**Hand-over: 24-tube centrifuge rotor**

The customer builds a refrigerated benchtop centrifuge. Its laboratories spin 15 mL conical tubes and want 24 in one run. They need a fixed-angle rotor with a lid, 300 a year. It is a premium product: safety and smooth running come before price.

**Tubes.** 17 mm across, 120 mm long over the cap, caps up to 23.5 mm × 11 mm, 25 g when full. The tip is a 30° cone ending 5 mm wide. Caps must not touch each other or the lid. Protocols call for a lean of 25 to 45°, at least 10,000 × g at the tips, and the same force at every tip within 3%.

**Centrifuge.** 9,000 rpm at most, with up to 2 N m to drive or brake. The rotor may be 285 mm wide, and may reach 60 mm below and 85 mm above the end of the drive shaft. People lift it out by hand, so no more than 8.5 kg empty, with lid.

**Shaft, measured down from its end.** A cone of 15° a side to 27.7 mm across at 6 mm; parallel to 17.5 mm; a second 15° cone to 36.5 mm across at 34 mm. The end is tapped M8 × 1.25, 12 mm deep. A sensor reads a speed code: four 6 × 3 mm magnets on a 76 mm circle at 15, 75, 195 and 255°, facing down 39.3 mm below the shaft end.

**Use.** The rotor is fixed and freed with the laboratory's 6 mm hexagon key, at 7.5 N m and never over 10, also with the lid shut. The lid opens and shuts by gloved hand, without tools, with at most 3 N m. It must hold in splashes from a leaking tube; no biocontainment rating is asked. No loose small parts.

**Environment.** Runs at −10 to 40 °C. Washed with mild detergent and 70% ethanol, autoclaved at 121 °C with the lid off.

**Balance.** ISO 21940-11, grade G2.5 at 9,000 rpm.

**Design reasoning**

**What 9,000 rpm does to a 25 g tube**

9,000 rpm is 942 rad/s. To reach 10,000 × g, the tips must lie at least 98,100 / 942² = 0.111 m from the axis. A full tube has its mass near the middle of its length, at 95 mm radius or less, so it pushes outward with up to 0.025 × 942² × 0.095 = 2.1 kN. The body carries 24 such loads and its own. A ring at a 129.5 mm radius in aluminium sees 2,810 × (942 × 0.1295)² = 42 MPa from spinning alone, before any holes.

**Fitting 24 caps into 285 mm**

The caps, not the tubes, set the size. In a single row, 24 caps with 1 mm between them need a circle of 94 mm radius at their tops. At the least lean of 25°, the tips then lie at 94 + 120 sin 25° = 145 mm, and with half a tip and a wall the body is about 300 mm wide. That is too wide.

Two rows of 12, staggered by 15°, fit. The inner caps need a radius of about 47 mm at their tops. Leaning 40°, their tips reach 47 + 120 sin 40° = 124 mm. The outer caps sit at 64 mm and lean 30°, which gives 64 + 120 sin 30° = 124 mm as well. If both rows leaned 30°, the inner tips would stop at 107 mm and lose about 14% of the force, against 3% allowed.

The tubes hang around the shaft. Standing above its end they would need 120 cos 30° = 104 mm, and there are 85.

**One solid body, hollowed where the tubes allow**

The body is one piece of 7075-T6 aluminium, 259 mm across and 105 mm high. Steel would weigh 6.7 × 7.85 / 2.81 = 19 kg. 6061 is cheaper, but the stress in the hub's web is estimated at 88 MPa with the screw at 10 N m. That is about a third of 6061's yield, and every start adds the stress of spinning. 7075 yields near 500 MPa in thin sections; a billet this thick is weaker, but still stronger than 6061.

The outside follows the cavities. The flank slopes at 30°, parallel to the outer row, and leaves 3.2 mm of wall beside each outer bore. The underside is recessed 25 mm, and its 35° slope runs parallel to the underside of the inner row's conical tips, with 3.9 mm between. The recess takes out about 750 cm³, or 2.1 kg; without it the rotor would miss its mass limit. Below the mouths, at least 7 mm of metal remains between the two rows.

Each cavity is 17.3 mm in bore and 106 mm deep, with a smooth 30° cone that backs the tube's tip. A 17.8 mm mouth with a 0.5 mm chamfer leads the tube in.

**Holding on to two plain cones**

The hub has matching 15° cones, which centre it without play. A captive M8 screw pulls it down. With friction at 0.1, thread and flange resist at an effective arm of about 1.7 mm, so 7.5 N m gives 7,500 / 1.7 = 4.4 kN. Even if the smaller cone takes it all, at 13 mm mean radius, it carries 0.1 × 4,400 × 13 / sin 15° = 22 N m. The drive needs 2, so there are no driving pins, which could hold the rotor off its cones.

At speed the hub swells and sinks slightly on the cones. A disc spring under the screw's flange follows it. The spring is pressed 0.3 mm before the flange lands on the 6 mm web. It should still press with about 1.2 kN, an estimate to be tested, which is enough for 6 N m.

Undone, the screw rises 9.5 mm to a circlip. Its thread reaches 9 mm into the shaft, so it comes free and stays in the rotor.

**A lid that stays still while its knob turns**

One fastener for lid and rotor would be simpler, but every loading would then free the rotor from its cones. A lid threaded at its rim would drag its seal round. So the lid is separate and has a captive, hollow knob with an M36 × 1.5 thread in the hub's boss. The hexagon key passes through the knob's 28 mm bore, and the narrowest place is 17.8 mm, at the circlip's lugs.

A sleeve under the lid slides over the 43.9 mm boss with at most 0.04 mm of clearance. It centres the lid and keeps the key's passage outside the tube chamber. The chamber therefore has two joints, each with an O-ring: one at the rim, squeezed 18% by a tongue on the lid, and one in the sleeve, squeezed 17%.

The rim seal is estimated to need 390 N. With thread and washer friction at 0.1 the effective arm is 4.3 mm, so closing takes 390 × 4.3 = 1.7 N m, and about 2 N m once the lid lands. A PTFE washer lies on each side of the lid. The knob has 3 mm of axial play, so the lid is only 1.5 mm above its seat when the thread starts. On opening, the third turn lifts the lid 1.5 mm and breaks the seal.

**Making 24 accurate cavities, 300 times a year**

Forging dies would not pay at this volume, and pores in a casting would start fatigue cracks. The body is turned from billet. Its cavities are drilled, reamed and lapped in an indexing jig, on bowl faces that lie square to each row. Cones, foot, recess and flank are cut in one chucking so that they run true. The body is balanced by shallow dishes in the recess floor and on the neck, proof-run at 9,900 rpm, then anodised.

The lid is turned from a sawn disc, with all fits and seal faces in one chucking. Boss and sleeve are turned with an allowance for the anodic coat. Knob and screw are turned from bar: the knob in hard-anodised 6061-T6, the screw in 420 stainless steel. The washers are cut from sheet.

**Bought parts and order of assembly**

Bought are the disc spring, a DIN 472 circlip, a DIN 7993 wire ring, silicone O-rings 172 × 3 and 44 × 2, and the magnets. These are samarium cobalt, since ordinary neodymium grades weaken at 121 °C.

Magnets are bonded in from below. Spring, screw and circlip go in from above, then the rim seal. The knob passes through washer, lid and second washer, and the wire ring snaps on. The hub seal goes into the sleeve, and the lid is screwed on.

**Check against the brief**

- Tubes: met. 24 places at 30 and 40°, with about 1 mm between caps and 2.8 mm to the lid.
- Force: met. Both rows reach 126 mm at the cavity wall, or 11,400 × g, and differ by about 0.1%.
- Room: met. 259 mm wide of 285, 53.5 mm below the shaft end of 60, and 77 mm above of 85.
- Mass: met. (66 + 5.7 N) / 9.81 = 7.3 kg, against 8.5.
- Strength at speed: not shown. The 42 MPa leaves out the tubes' push and the peaks at the cavities. These stresses and the fatigue life must be worked out before release.
- Code and key: met by the sizes.
- Shaft: open. The cones match, but the parallel bore between them is drawn at 27.66 mm for a shaft of 27.7, and must be widened to clear it. Grip at speed is to be tested.
- Lid effort: about 2 N m calculated, of 3 allowed, with a greased thread; to be tested. Washing strips the grease, so it must be renewed. The other hand must hold the rotor, which turns freely on its shaft.
- Splashes, cold running, washing and autoclaving: to be tested.
- Loose parts: met. Screw and knob are captive.
- Balance: to be tested with the lid on. G2.5 allows 2.5 / 942 × 7.3 kg = 19 g mm. With 0.1 mm of clearance on the boss, a half-kilogram lid could lie 0.05 mm off centre and use 25. The sleeve therefore fits the boss with at most 0.04 mm of clearance after anodising, so that the lid uses no more than 500 × 0.02 = 10 g mm. The knob, about 80 g, can lie 0.1 mm off centre in its thread and use 8 more, which leaves about 1 for the body. Its stem, which now enters the hub by only 0.5 mm, must therefore reach deeper and fit closely there, which isn't in the model yet. This is the tightest point of the design. Whether the lid slides on easily by gloved hand is to be tested.
- Cost: not costed. The cavities take an estimated five hours a rotor; a 30° form reamer would cut that.

Other weak spots: dry cones can stick, so the shaft must be kept oiled. The wall below the cavity tips is only 2.5 mm at its thinnest. Bleach attacks the finish and is ruled out. On a rotor 40 °C warmer than the lid, the boss is 43.9 × 0.0000235 × 40 = 0.04 mm wider and fills the sleeve, so after autoclaving both must cool to room temperature before the lid goes on.

design.py (build123d, millimetres) builds the pieces and their assembly, and ends with product, the parts list, where each made piece names the folder of its shop programs. Its other words: bodies: what moves as one, the first standing still; joins: how the copies of a body hold; joints: a tree, each at 0 in the pose drawn; after: joints that move first; holds_by: the pair that keeps a setting, or hand, or load; loose: taken away before the rest moves; flexible: thin and springy; stops: copies that meet at the end of a range; order: each copy with the way it comes from, and how far; show: about six seconds of the product at work; stands: false if it is held, hung or bolted down; spins: how it spins; hosted: borne by the machine named in part_of; part_of: the larger machine; yearly: how many are made in a year; spec: the ratings, loads, sizes and flows of such a product; turn: leaves its place by turning.

FILE: design.py
"""Fixed-angle centrifuge rotor for 24 conical tubes of 15 mL, with its screw-on lid."""
import math

from build123d import *


def sin(angle):
    return math.sin(math.radians(angle))


def cos(angle):
    return math.cos(math.radians(angle))


def tan(angle):
    return math.tan(math.radians(angle))


EDGE_R = 0.5  # on edges that are only broken
THREAD_PLAY = 0.1  # each thread is cut so much clear of its nominal diameter, for fit and coat

# Rotor, outside; heights count from its foot
BODY_D, BODY_H, NECK_D, NECK_Z, FLANK_ANGLE = 259, 105, 188, 80, 30
FOOT_R, SHOULDER_R, NECK_R, LIP_R = 7, 12, 15, 0.8
TOE_D, RECESS_Z, RECESS_ANGLE, RECESS_R = 240, 25, 35, 10
HUB_D, HUB_Z, HUB_R = 95, 14, 5
# Rim and bowl
LIP_D, RIM_Z = 183, 102
SEAL_GROOVE_D, SEAL_GROOVE_H = 176, 3.2
SEAL_D, SEAL_CORD = 175.8, 3  # O-ring 172 x 3, as it sits: stretched 2% into its groove
CREASE_D, CREASE_Z, FLOOR_Z = 124, 91, 77
BOSS_D, BOSS_Z, BOSS_EDGE_R, BOSS_ROOT_R = 43.9, 89.5, 1.5, 2  # it centres the lid, and its round edge leads the hub seal on
# Cavities: tube 15 hole, with a seat for the tube's cone
PLACES = 12
OUTER_ANGLE, OUTER_CIRCLE_D = 30, 142
INNER_ANGLE, INNER_CIRCLE_D = 40, 112
CAVITY_D, CAVITY_DEPTH, MOUTH_D, MOUTH_DEPTH = 17.3, 106, 17.8, 4
CONE_ANGLE, TIP_D, DRILL_POINT = 15, 5, 118  # a smooth cone, which backs the tube's whole tip
MOUTH_CHAMFER = 0.5  # leads the tube in
# Hub, from above
PILOT_D, PILOT_Z = 38.5, 86.5
THREAD_D, THREAD_PITCH = 36, 1.5  # M36 x 1.5 for the knob, three turns long
RELIEF_D, RELIEF_W, SOCKET_Z = 36.6, 2.5, 79.5
WELL_D = 26
WELL_GROOVE_D, WELL_GROOVE_W, WELL_GROOVE_Z = 27.2, 1.3, 72.5  # to DIN 472 26 x 1.2; one narrow groove above the screw's travel
GUIDE_AF, GUIDE_FLATS, GUIDE_Z, FUNNEL_Z = 23.5, 12, 69.5, 71
CHIP_ROOM_D, CHIP_ROOM_W = 28.5, 2
WEB_Z, WEB_HOLE_D, WEB_R = 60.5, 10, 0.8
# Hub, from below: the seat for the two cones of the drive shaft
ENTRY_D, SEAT_D, SEAT_ANGLE = 37.5, 36.5, 15
SEAT_Z, WAIST_Z, NOSE_Z, NOSE_TOP_Z = 19.5, 36, 47.5, 54.5
SHAFT_END_Z = 53.5  # the shaft's tapped end stays clear of the web, so that the cones bear
MAGNET_D, MAGNET_H, MAGNET_CIRCLE_D, MAGNET_ANGLES = 6, 3, 76, (15, 75, 195, 255)  # the rotor's code, in balanced pairs
POCKET_D, POCKET_H = MAGNET_D + 0.2, MAGNET_H + 0.2  # room for an epoxy that bears 150 C
# Balancing, to ISO 21940-11, in two planes: shallow dishes in the floor of the recess and on the neck, as each rotor needs them
RPM, BALANCE_GRADE, BALANCE_CIRCLE_D, BALANCE_Z = 9000, 2.5, 130, 92

# Lid; heights count from the face that lands on the rim
LID_D, LID_H, LID_TOP_D, LID_SLOPE, LID_EDGE_R = LIP_D - 0.3, 20, 152, 30, 7
DISH_D, DISH_FLOOR_D, DISH_DEPTH = 85, 70, 4
LID_WALL, SKIRT_D, CEILING_R = 5, 170, 3  # clears tube 15 caps of 23.5 by 2.8
TONGUE_D, TONGUE_H = SEAL_GROOVE_D + 0.8, 0.75  # squeezes the O-ring by 18%
SLEEVE_D, SLEEVE_L, SLEEVE_EDGE_R = 52, 20.5, 1  # it slides over the boss, and keeps the knob's stem out of the tubes' chamber
SLEEVE_BORE_D, LEDGE_Z = BOSS_D + 0.04, -4  # the most clearance after anodising, so that the lid keeps the balance
HUB_GROOVE_D, HUB_GROOVE_W, HUB_GROOVE_Z, HUB_CORD = 47.2, 2.7, -17.2, 2  # O-ring 44 x 2 in the sleeve; the boss squeezes it by 17%
# Knob; heights count from the face that bears on the washer
KNOB_D, KNOB_H, KNOB_EDGE_R, COLLAR_D, COLLAR_H = 52, 11.5, 1.5, 49, 3
KNURL_TEETH, KNURL_ANGLE, KNURL_DEPTH = 96, 40, 0.5
CUP_D, CUP_DEPTH, KNOB_BORE_D = 45, 7, 28
STEM_D, STEM_L, SHANK_L, THREAD_LEAD_IN = 38, 30, 38, 1
THREAD_NECK_D = 33.7  # the relief of the knob's thread
WIRE_D, WIRE_GAP, WIRE_GROOVE_R = 2.5, 4, 1.4  # to DIN 7993 A38
LID_BORE_D = STEM_D + 0.3
WASHER_D, WASHER_BORE_D, WASHER_T = SLEEVE_BORE_D - 0.5, STEM_D + 0.4, 1
KNOB_RISE = 2 * THREAD_PITCH  # play in the lid, so that the lid lies level before the thread starts; a third turn lifts it off the rim seal
# Tie-down screw, M8 for the end of the drive shaft
SCREW_D, SCREW_PITCH, SCREW_REACH = 8, 1.25, 9  # raised to its circlip, it is free of the shaft's thread
SCREW_NECK_D, SCREW_NECK_R, SCREW_NECK_ANGLE = 6, 0.8, 30
DISC_D, DISC_BORE_D, DISC_T, DISC_FREE_H = 20, 10.2, 1.1, 1.55  # disc spring; it keeps the cones loaded when the hub swells at speed
NEST_D, NEST_H = DISC_D + 0.6, 1.25  # the flange lands on the web when the spring in its nest has gone two thirds of its way
SPIGOT_D, SPIGOT_H, SPIGOT_R = DISC_BORE_D - 0.4, 0.8, 0.3  # centres the spring
FLANGE_D, FLANGE_T, HEAD_D, HEAD_H = 23, 2.5, 16, 9
KEY_AF, KEY_DEPTH, KEY_HOLE_DEPTH, KEY_MOUTH_D = 6.1, 4.5, 5.5, 7.5  # socket to ISO 4762 for a 6 mm hexagon key
SCREW_CLIP = (1.2, 2.8, 4.7, 5.3, 2)  # thickness, width at the back, height of the lugs, gap, plier holes
LEAN, LEAN_SIDE, LEAN_OUT = 38.9, -29, 142.8

# Places that follow from the sizes
SHOULDER_Z = NECK_Z - (BODY_D - NECK_D) / 2 / tan(FLANK_ANGLE)
RECESS_D = TOE_D - 2 * RECESS_Z / tan(RECESS_ANGLE)
BOWL_D = CREASE_D + 2 * (RIM_Z - CREASE_Z) / tan(OUTER_ANGLE)
FLOOR_D = CREASE_D - 2 * (CREASE_Z - FLOOR_Z) / tan(INNER_ANGLE)
WAIST_D = SEAT_D - 2 * (WAIST_Z - SEAT_Z) * tan(SEAT_ANGLE)
NOSE_D = WAIST_D - 2 * (NOSE_TOP_Z - NOSE_Z) * tan(SEAT_ANGLE)
BORE_DEPTH = CAVITY_DEPTH - (CAVITY_D - TIP_D) / 2 / tan(CONE_ANGLE)
COUNTERSINK_D = MOUTH_D + 2 * (1 + MOUTH_CHAMFER)  # 1 above the face of the bowl
DISH_Z = LID_H - DISH_DEPTH
KNOB_Z = DISH_Z + WASHER_T
CEILING_Z = LID_H - LID_WALL
THREAD_L = SHANK_L - STEM_L - RELIEF_W
SCREW_NECK_L = WEB_Z - SHAFT_END_Z
SCREW_L = SCREW_NECK_L + SCREW_REACH
WIRE_Z = LEDGE_Z - KNOB_RISE - WASHER_T - WIRE_D / 2 - KNOB_Z
ROWS = [(OUTER_CIRCLE_D / 2, OUTER_ANGLE, 0), (INNER_CIRCLE_D / 2, INNER_ANGLE, 180 / PLACES)]
CAVITIES = [(radius, lean, offset + k * 360 / PLACES) for radius, lean, offset in ROWS for k in range(PLACES)]
MAGNET_PLACES = [Pos(MAGNET_CIRCLE_D / 2 * cos(angle), MAGNET_CIRCLE_D / 2 * sin(angle), HUB_Z) for angle in MAGNET_ANGLES]
ON_BASE = (Align.CENTER, Align.CENTER, Align.MIN)

# Half sections, corner by corner: radius, height, and the corner's rounding where it has one
HUB = [(HUB_D / 2, HUB_Z, EDGE_R), (HUB_D / 2, RECESS_Z, HUB_R)]
RECESS = [(RECESS_D / 2, RECESS_Z, RECESS_R), (TOE_D / 2, 0, FOOT_R)]
FOOT = [(BODY_D / 2, 0, FOOT_R)]
FLANK = [(BODY_D / 2, SHOULDER_Z, SHOULDER_R), (NECK_D / 2, NECK_Z, NECK_R), (NECK_D / 2, BODY_H, LIP_R)]
BOWL = [(LIP_D / 2, BODY_H, LIP_R), (LIP_D / 2, RIM_Z), (BOWL_D / 2, RIM_Z), (CREASE_D / 2, CREASE_Z), (FLOOR_D / 2, FLOOR_Z)]
BOSS = [(BOSS_D / 2, FLOOR_Z, BOSS_ROOT_R), (BOSS_D / 2, BOSS_Z, BOSS_EDGE_R)]
PILOT = [(PILOT_D / 2, BOSS_Z, EDGE_R), (PILOT_D / 2, PILOT_Z)]
SOCKET = [(THREAD_D / 2, PILOT_Z), (THREAD_D / 2, SOCKET_Z)]
WELL = [(WELL_D / 2, SOCKET_Z, EDGE_R), (WELL_D / 2, FUNNEL_Z), (GUIDE_AF / 2, GUIDE_Z), (GUIDE_AF / 2, WEB_Z),
        (NEST_D / 2, WEB_Z), (NEST_D / 2, WEB_Z - NEST_H), (WEB_HOLE_D / 2, WEB_Z - NEST_H)]
SEAT = [(WEB_HOLE_D / 2, NOSE_TOP_Z), (NOSE_D / 2, NOSE_TOP_Z, WEB_R), (WAIST_D / 2, NOSE_Z),
        (WAIST_D / 2, WAIST_Z), (SEAT_D / 2, SEAT_Z), (ENTRY_D / 2, SEAT_Z), (ENTRY_D / 2, HUB_Z, EDGE_R)]
CAVITY = [(0, 1), (COUNTERSINK_D / 2, 1), (MOUTH_D / 2, -MOUTH_CHAMFER), (MOUTH_D / 2, -MOUTH_DEPTH),
          (CAVITY_D / 2, -MOUTH_DEPTH - (MOUTH_D - CAVITY_D) / 2 / tan(DRILL_POINT / 2)), (CAVITY_D / 2, -BORE_DEPTH),
          (TIP_D / 2, -CAVITY_DEPTH), (0, -CAVITY_DEPTH - TIP_D / 2 / tan(DRILL_POINT / 2))]

MARGIN = [(LID_D / 2, LID_H - (LID_D - LID_TOP_D) / 2 * tan(LID_SLOPE), LID_EDGE_R), (LID_TOP_D / 2, LID_H)]
DISH = [(DISH_D / 2, LID_H), (DISH_FLOOR_D / 2, DISH_Z), (LID_BORE_D / 2, DISH_Z, EDGE_R / 2)]
BORE = [(LID_BORE_D / 2, LEDGE_Z, EDGE_R / 2), (SLEEVE_BORE_D / 2, LEDGE_Z), (SLEEVE_BORE_D / 2, -SLEEVE_L, SLEEVE_EDGE_R)]
SLEEVE = [(SLEEVE_D / 2, -SLEEVE_L, SLEEVE_EDGE_R), (SLEEVE_D / 2, DISH_Z - LID_WALL, CEILING_R),
          (DISH_FLOOR_D / 2, DISH_Z - LID_WALL, CEILING_R), (DISH_D / 2, CEILING_Z, CEILING_R)]
CEILING = [(LID_TOP_D / 2, CEILING_Z, CEILING_R), (SKIRT_D / 2, CEILING_Z - (SKIRT_D - LID_TOP_D) / 2 * tan(LID_SLOPE), CEILING_R), (SKIRT_D / 2, 0, EDGE_R)]
TONGUE = [(TONGUE_D / 2, 0), (TONGUE_D / 2, -TONGUE_H, EDGE_R / 2), (LID_D / 2, -TONGUE_H, EDGE_R)]

STEM = [(THREAD_D / 2 - THREAD_LEAD_IN, -SHANK_L), (THREAD_D / 2, THREAD_LEAD_IN - SHANK_L), (THREAD_D / 2, -STEM_L),
        (STEM_D / 2, -STEM_L, EDGE_R), (STEM_D / 2, 0), (COLLAR_D / 2, 0, EDGE_R), (COLLAR_D / 2, COLLAR_H, EDGE_R)]
GRIP = [(KNOB_D / 2, COLLAR_H, EDGE_R), (KNOB_D / 2, KNOB_H, KNOB_EDGE_R)]
CUP = [(CUP_D / 2, KNOB_H, EDGE_R), (CUP_D / 2, KNOB_H - CUP_DEPTH, EDGE_R), (KNOB_BORE_D / 2, KNOB_H - CUP_DEPTH, EDGE_R)]

SHANK = [(0, -SCREW_L), (SCREW_D / 2 - THREAD_LEAD_IN, -SCREW_L), (SCREW_D / 2, THREAD_LEAD_IN - SCREW_L)]
UNDERCUT = [(SCREW_D / 2, -SCREW_NECK_L), (SCREW_NECK_D / 2, (SCREW_D - SCREW_NECK_D) / 2 / tan(SCREW_NECK_ANGLE) - SCREW_NECK_L, SCREW_NECK_R),
            (SCREW_NECK_D / 2, (SCREW_NECK_D - SPIGOT_D) / 2 - SPIGOT_H, SCREW_NECK_R)]
FLANGE = [(SPIGOT_D / 2, -SPIGOT_H), (SPIGOT_D / 2, 0, SPIGOT_R), (FLANGE_D / 2, 0, SPIGOT_R)]
HEAD = [(FLANGE_D / 2, FLANGE_T, EDGE_R), (HEAD_D / 2, FLANGE_T, EDGE_R), (HEAD_D / 2, HEAD_H, EDGE_R), (0, HEAD_H)]


def half_section(corners):
    """A closed outline in the XZ plane, with its corners rounded."""
    with BuildSketch() as outline:
        Polygon(*[corner[:2] for corner in corners], align=None)
        for r, z, radius in (corner for corner in corners if len(corner) == 3):
            fillet(outline.vertices().sort_by_distance((r, z, 0))[0], radius)
    return Plane.XZ * outline.face()


def groove(inner_d, outer_d, z, width):
    """The half section of a square groove, from z upward."""
    return half_section([(inner_d / 2, z), (outer_d / 2, z), (outer_d / 2, z + width), (inner_d / 2, z + width)])


def mouth(radius, lean, turn):
    """The mouth of a cavity on its face of the bowl, with z along the tube."""
    return Rot(0, 0, turn) * Pos(radius, 0, CREASE_Z + (radius - CREASE_D / 2) * tan(lean)) * Rot(0, -lean, 0)


def make_rotor():
    with BuildPart() as cavity:
        revolve(half_section(CAVITY), Axis.Z)
    with BuildPart() as rotor:
        revolve(half_section(HUB + RECESS + FOOT + FLANK + BOWL + BOSS + PILOT + SOCKET + WELL + SEAT), Axis.Z)
        revolve(groove(SEAL_GROOVE_D, LIP_D, RIM_Z - SEAL_GROOVE_H, SEAL_GROOVE_H), Axis.Z, mode=Mode.SUBTRACT)
        revolve(groove(0, RELIEF_D, SOCKET_Z, RELIEF_W), Axis.Z, mode=Mode.SUBTRACT)
        revolve(groove(0, WELL_GROOVE_D, WELL_GROOVE_Z, WELL_GROOVE_W), Axis.Z, mode=Mode.SUBTRACT)
        revolve(groove(0, CHIP_ROOM_D, WEB_Z, CHIP_ROOM_W), Axis.Z, mode=Mode.SUBTRACT)
        with BuildSketch(Plane.XY.offset(WEB_Z)):
            RegularPolygon(GUIDE_AF / 2, GUIDE_FLATS, major_radius=False)
        extrude(amount=FUNNEL_Z - WEB_Z, mode=Mode.SUBTRACT)
        with Locations(*MAGNET_PLACES):
            Cylinder(POCKET_D / 2, POCKET_H, align=ON_BASE, mode=Mode.SUBTRACT)
        with Locations(*[mouth(*place) for place in CAVITIES]):
            add(cavity.part, mode=Mode.SUBTRACT)
    return rotor.part


def make_lid():
    with BuildPart() as lid:
        revolve(half_section(MARGIN + DISH + BORE + SLEEVE + CEILING + TONGUE), Axis.Z)
        revolve(groove(0, HUB_GROOVE_D, HUB_GROOVE_Z, HUB_GROOVE_W), Axis.Z, mode=Mode.SUBTRACT)
    return lid.part


def make_knob():
    middle = (COLLAR_H + KNOB_H - KNOB_EDGE_R) / 2
    with BuildPart() as vee:  # one groove of the diamond knurl
        with BuildSketch():
            RegularPolygon(2 * KNURL_DEPTH, 4)
        extrude(amount=KNOB_H / 2, both=True)
    with BuildPart() as knob:
        revolve(half_section(STEM + GRIP + CUP + [(KNOB_BORE_D / 2, -SHANK_L, EDGE_R)]), Axis.Z)
        revolve(groove(THREAD_NECK_D, STEM_D, THREAD_L - SHANK_L, RELIEF_W), Axis.Z, mode=Mode.SUBTRACT)
        with Locations((0, 0, WIRE_Z)):
            Torus((STEM_D - WIRE_D) / 2 + WIRE_GROOVE_R, WIRE_GROOVE_R, mode=Mode.SUBTRACT)
        for hand in (1, -1):
            with PolarLocations(KNOB_D / 2 + KNURL_DEPTH, KNURL_TEETH, start_angle=hand * 90 / KNURL_TEETH):
                add(Pos(0, 0, middle) * Rot(hand * KNURL_ANGLE, 0, 0) * vee.part, mode=Mode.SUBTRACT)
    return knob.part


def make_washer():
    with BuildPart() as washer:
        with BuildSketch():
            Circle(WASHER_D / 2)
            Circle(WASHER_BORE_D / 2, mode=Mode.SUBTRACT)
        extrude(amount=WASHER_T)
    return washer.part


def make_screw():
    with BuildPart() as screw:
        revolve(half_section(SHANK + UNDERCUT + FLANGE + HEAD), Axis.Z)
        with Locations((0, 0, HEAD_H)):
            CounterSinkHole(KEY_AF / 2, KEY_MOUTH_D / 2, KEY_HOLE_DEPTH, 90)
        with BuildSketch(Plane.XY.offset(HEAD_H)):
            RegularPolygon(KEY_AF / 2, 6, major_radius=False)
        extrude(amount=-KEY_DEPTH, mode=Mode.SUBTRACT)
    return screw.part


def make_disc_spring():
    corners = [(DISC_D / 2, 0), (DISC_D / 2, DISC_T), (DISC_BORE_D / 2, NEST_H), (DISC_BORE_D / 2, NEST_H - DISC_T)]
    with BuildPart() as disc:
        revolve(half_section([(r, z, DISC_T / 8) for r, z in corners]), Axis.Z)
    return disc.part


def make_knob_circlip():
    with BuildPart() as clip:
        Torus(STEM_D / 2, WIRE_D / 2, major_angle=360 - math.degrees(2 * WIRE_GAP / STEM_D), align=None)
    return clip.part


def make_screw_circlip():
    thickness, back, lug, gap, hole = SCREW_CLIP
    seat, across = WELL_GROOVE_D / 2, gap / 2 + hole
    with BuildPart() as clip:
        with BuildSketch():
            Circle(seat)
            with Locations((0, -0.2 * back)):
                Circle(seat - 0.8 * back, mode=Mode.SUBTRACT)
            Rectangle(gap + 4 * hole, seat, align=(Align.CENTER, Align.MAX))
            Circle(seat, mode=Mode.INTERSECT)
            Circle(seat - lug, mode=Mode.SUBTRACT)
            Rectangle(gap, seat, align=(Align.CENTER, Align.MAX), mode=Mode.SUBTRACT)
            with Locations(*[(side * across, -math.sqrt((seat - lug + hole) ** 2 - across**2)) for side in (-1, 1)]):
                Circle(hole / 2, mode=Mode.SUBTRACT)
        extrude(amount=thickness)
    return clip.part


def make_seal(bore, cord):
    with BuildPart() as seal:
        Torus((bore + cord) / 2, cord / 2)
    return seal.part


def make_magnet():
    with BuildPart() as magnet:
        Cylinder(MAGNET_D / 2, MAGNET_H, align=ON_BASE)
        chamfer(magnet.edges().filter_by(GeomType.CIRCLE), 0.2)
    return magnet.part


LEAN_Z = (LID_D / 2 - EDGE_R) * sin(LEAN) + (TONGUE_H - EDGE_R) * cos(LEAN) + EDGE_R
LID_AT = Rot(0, 0, LEAN_SIDE) * Pos(LEAN_OUT, 0, LEAN_Z) * Rot(0, LEAN, 0)
KNOB_AT = LID_AT * Pos(0, 0, KNOB_Z)

if __name__ == "__main__":
    washer, magnet = make_washer(), make_magnet()
    assembly = Compound(children=[
        Location() * make_rotor(),  # Rotor-1
        *[place * Pos(0, 0, POCKET_H - MAGNET_H) * magnet for place in MAGNET_PLACES],  # Code magnet
        Pos(0, 0, WEB_Z - NEST_H) * make_disc_spring(),  # Disc spring-1
        Pos(0, 0, WEB_Z) * make_screw(),  # Tie-down screw-1
        Pos(0, 0, WELL_GROOVE_Z) * make_screw_circlip(),  # Screw circlip-1
        Pos(0, 0, RIM_Z - SEAL_GROOVE_H + SEAL_CORD / 2) * make_seal(SEAL_D, SEAL_CORD),  # Rim seal-1
        LID_AT * make_lid(),  # Lid-1
        KNOB_AT * make_knob(),  # Knob-1
        LID_AT * Pos(0, 0, DISH_Z) * washer,  # Thrust washer-1
        KNOB_AT * Pos(0, 0, WIRE_Z + WIRE_D / 2) * washer,  # Thrust washer-2
        KNOB_AT * Pos(0, 0, WIRE_Z) * make_knob_circlip(),  # Knob circlip-1
        LID_AT * Pos(0, 0, HUB_GROOVE_Z + HUB_GROOVE_W / 2) * make_seal(HUB_GROOVE_D - 2 * HUB_CORD, HUB_CORD),  # Hub seal-1
    ])

# The hand lifts the lid, and swings it about the point that carries it from the bench to its seat
LIFT = 50
SWING_OUT = (LEAN_OUT - (RIM_Z - LEAN_Z) / tan(LEAN / 2)) / 2
SWING_Z = (LEAN_Z + RIM_Z - LEAN_OUT / tan(LEAN / 2)) / 2
KNOB_TURN = 360 * KNOB_RISE / THREAD_PITCH
SCREW_TURN = 360 * (WELL_GROOVE_Z - WEB_Z - FLANGE_T) / SCREW_PITCH
UP, DOWN, LID_UP = [0, 0, 1], [0, 0, -1], Plane(LID_AT).z_dir
MAGNET_COPIES = [f"Code magnet-{k + 1}" for k in range(len(MAGNET_ANGLES))]

# Handling: weights in N, torques in N mm with threads and seals greased; the hub seal drags with about 12 N, and the rim seal takes about 390 N
ROTOR_N, LID_N, SCREW_TORQUE, KNOB_TORQUE = 66, 5.7, 7500, 2000
SHAFT_L = SHAFT_END_Z - HUB_Z
DISC_TURN = 360 * (DISC_FREE_H - NEST_H) / SCREW_PITCH
SEAL_TURN = 360 * (SEAL_CORD + TONGUE_H - SEAL_GROOVE_H) / THREAD_PITCH
KNOB_GRIP = (KNOB_AT * Pos(0, KNOB_D / 2, KNOB_H / 2)).position
ROTOR_ACT = {"mate": "drive shaft", "grip": "Rotor-1", "at": [-BODY_D / 2, 0, FOOT_R], "by": ["cones of the drive shaft"], "source": "worked"}
TUBE_ACT = {"mate": "tube 15", "at": mouth(*CAVITIES[0]).position, "hold": "Rotor-1", "by": ["tube sliding in its cavity"], "source": "worked"}
SCREW_ACT = {"joint": "tie-down", "grip": "Tie-down screw-1", "at": [KEY_AF / 2, 0, WEB_Z + HEAD_H], "hold": "Rotor-1", "source": "worked",
             "by": [["Tie-down screw-1", "Rotor-1"], "Disc spring-1", "thread and cones of the drive shaft, turned with a hexagon key"]}
KNOB_ACT = {"joint": "knob", "grip": "Knob-1", "at": KNOB_GRIP, "hold": "Rotor-1", "source": "worked",
            "by": [["Knob-1", "Rotor-1"], ["Lid-1", "Rim seal-1"], ["Knob-1", "Thrust washer-1"]]}

product = {
    "name": "Fixed-angle centrifuge rotor, 24 x 15 mL", "yearly": 300, "part_of": "benchtop centrifuge",
    "stands": False,
    "pieces": {
        "Rotor": {"folder": "rotor", "material": "aluminium 7075-T6", "finish": "black anodised aluminium",
                  "threads": [{"male": False, "d": THREAD_D, "pitch": THREAD_PITCH, "from": [0, 0, PILOT_Z], "to": [0, 0, SOCKET_Z + RELIEF_W]}]},
        "Lid": {"folder": "lid", "material": "aluminium 7075-T6", "finish": "black anodised aluminium"},
        "Knob": {"folder": "knob", "material": "aluminium 6061-T6", "finish": "black hard anodised aluminium",
                 "threads": [{"male": True, "d": THREAD_D, "pitch": THREAD_PITCH, "from": [0, 0, -SHANK_L], "to": [0, 0, THREAD_L - SHANK_L]}]},
        "Thrust washer": {"folder": "washer", "material": "PTFE", "finish": "black plastic"},  # carbon-filled PTFE
        "Tie-down screw": {"folder": "screw", "material": "stainless steel 420", "finish": "blackened steel",  # tempered at 700 C, above the range in which it rusts
                           "threads": [{"male": True, "d": SCREW_D, "pitch": SCREW_PITCH, "from": [0, 0, -SCREW_L], "to": [0, 0, -SCREW_NECK_L]}]},
        "Disc spring": {"bought": "stainless disc spring DIN 2093 A, 20 x 10.2 x 1.1", "material": "stainless spring steel 301", "finish": "stainless steel", "grams": 2},
        "Code magnet": {"bought": "samarium cobalt disc magnet 6 x 3, Sm2Co17, to 300 C", "material": "samarium cobalt", "finish": "steel", "grams": 0.7},
        "Rim seal": {"bought": "O-ring 172 x 3, silicone 50 Shore A", "material": "silicone", "finish": "black rubber", "grams": 4.5},
        "Hub seal": {"bought": "O-ring 44 x 2, silicone 50 Shore A", "material": "silicone", "finish": "black rubber", "grams": 0.5},
        "Knob circlip": {"bought": "round wire snap ring DIN 7993 A38, on a shaft 38, wire 2.5", "material": "stainless spring steel 301",
                         "finish": "stainless steel", "grams": 4.5, "flexible": True},
        "Screw circlip": {"bought": "bore circlip DIN 472 26 x 1.2, groove 27.2 x 1.3", "material": "stainless spring steel 301",
                          "finish": "blackened steel", "grams": 1.6, "flexible": True},
    },
    "bodies": {"rotor": ["Rotor-1"], "screw": ["Tie-down screw-1"], "lid": ["Lid-1", "Hub seal-1", "Thrust washer-1"],
               "knob": ["Knob-1", "Knob circlip-1", "Thrust washer-2"]},  # the washers lie loose on the stem
    "joins": [["Rim seal-1", "Rotor-1", "press"], ["Hub seal-1", "Lid-1", "press"],  # both are sprung into their grooves
              *[[copy, "Rotor-1", "glue"] for copy in MAGNET_COPIES]],
    "joints": [
        {"name": "tie-down", "type": "screw", "on": "rotor", "moves": "screw", "at": [0, 0, WEB_Z], "axis": UP, "pitch": SCREW_PITCH,
         "range": [0, SCREW_TURN], "hosted": True, "holds_by": ["Disc spring-1", "Tie-down screw-1"]},
        # The lid has no pivot: this is the way that the hand carries it once the knob is undone
        {"name": "lid", "type": "turn-slide", "on": "rotor", "moves": "lid", "at": [SWING_OUT * cos(LEAN_SIDE), SWING_OUT * sin(LEAN_SIDE), SWING_Z],
         "axis": UP, "about": [sin(LEAN_SIDE), -cos(LEAN_SIDE), 0], "range": {"slide": [0, LIFT], "turn": [0, LEAN]}, "loose": True,
         "after": {"knob": KNOB_TURN, "lid.slide": LIFT}},
        {"name": "knob", "type": "screw", "on": "lid", "moves": "knob", "at": KNOB_AT.position, "axis": LID_UP, "pitch": THREAD_PITCH,
         "range": [0, KNOB_TURN], "holds_by": ["Knob-1", "Thrust washer-1"], "after": {"lid.turn": LEAN, "lid.slide": 0}},
    ],
    "stops": [{"joint": "tie-down", "at": 0, "between": ["Tie-down screw-1", "Rotor-1"]},
              {"joint": "tie-down", "at": SCREW_TURN, "between": ["Tie-down screw-1", "Screw circlip-1"]},
              {"joint": "knob", "at": 0, "between": ["Knob-1", "Thrust washer-1"]},
              {"joint": "knob", "at": KNOB_TURN, "between": ["Thrust washer-2", "Lid-1"]}],
    "order": [
        {"put": ["Rotor-1"]},
        {"put": MAGNET_COPIES, "from": DOWN, "travel": 20},
        {"put": ["Disc spring-1"], "from": UP, "travel": 50},
        {"put": ["Tie-down screw-1"], "from": UP, "travel": 65},
        {"put": ["Screw circlip-1"], "from": UP, "travel": 40},
        {"put": ["Rim seal-1"], "from": UP, "travel": 10},
        {"group": "lid", "steps": [{"put": ["Knob-1"]}, *[{"put": [copy], "from": -LID_UP, "travel": 45}
                                                         for copy in ("Thrust washer-1", "Lid-1", "Thrust washer-2", "Knob circlip-1", "Hub seal-1")]]},
        {"put": ["@lid"], "from": UP, "travel": 110},
    ],
    "spins": {"axis": UP, "at": [0, 0, 0]},  # on the centrifuge's shaft, and only with the lid shut
    "show": [{"move": {"lid.slide": LIFT, "knob": KNOB_TURN}, "seconds": 0.7}, {"move": {"lid.turn": LEAN}, "seconds": 1},
             {"move": {"lid.slide": 0}, "seconds": 0.8}, {"move": {"knob": 0}, "seconds": 1.5, "steady": True}, {"move": {"spin": 1440}, "seconds": 2}],
    "spec": {
        "mates": [["Rotor-1", "tube 15 hole"], ["Tie-down screw-1", f"M{SCREW_D}"]],
        "wetted": ["Rotor-1", "Lid-1", "Rim seal-1", "Hub seal-1"],  # only if a tube leaks
        "meets": ["water", "ethanol", "autoclave"], "range_c": [-10, 121],  # it runs at up to 40 C, and is autoclaved at rest with the lid off
        "rpm": RPM, "balance_grade": BALANCE_GRADE, "rcf": 11400, "grams": 7000,
        "loads": [{"joint": "tie-down", "newton_metres": 10}, {"joint": "knob", "newton_metres": 3}],
        "acts": [
            {"act": "set rotor on shaft", **ROTOR_ACT, "from": SHAFT_L, "to": 0, "curve": [[SHAFT_L, -ROTOR_N], [0, -ROTOR_N]]},
            {"act": "rotor fix", **SCREW_ACT, "from": SCREW_TURN, "to": 0, "curve": [[SCREW_TURN, 50], [DISC_TURN, 80], [10, 1500], [0, SCREW_TORQUE]]},
            {"act": "tube into hole", **TUBE_ACT, "from": CAVITY_DEPTH, "to": 0, "curve": [[CAVITY_DEPTH, -0.15], [0, -0.15]]},
            {"act": "lift", "joint": "lid.slide", "from": 0, "to": LIFT, "grip": "Knob-1", "at": KNOB_GRIP, "by": [],
             "curve": [[0, LID_N], [LIFT, LID_N]], "source": "worked"},
            {"act": "rotor lid", **KNOB_ACT, "from": KNOB_TURN, "to": 0,
             "curve": [[KNOB_TURN, 15], [SEAL_TURN, 50], [SEAL_TURN / 2, 600], [5, 1700], [0, KNOB_TORQUE]]},
            {"act": "undo the lid's knob", **KNOB_ACT, "from": 0, "to": KNOB_TURN,
             "curve": [[0, 1800], [5, 1500], [SEAL_TURN / 2, 550], [SEAL_TURN, 20], [KNOB_TURN, 20]]},
            {"act": "tube from hole", **TUBE_ACT, "from": 0, "to": CAVITY_DEPTH, "curve": [[0, 1], [2, 0.3], [CAVITY_DEPTH, 0.25]]},
            {"act": "undo the tie-down screw", **SCREW_ACT, "from": 0, "to": SCREW_TURN, "curve": [[0, 6000], [10, 1000], [DISC_TURN, 80], [SCREW_TURN, 50]]},
            {"act": "lift rotor off shaft", **ROTOR_ACT, "from": 0, "to": SHAFT_L, "curve": [[0, ROTOR_N], [SHAFT_L, ROTOR_N]]},
        ],
    },
}
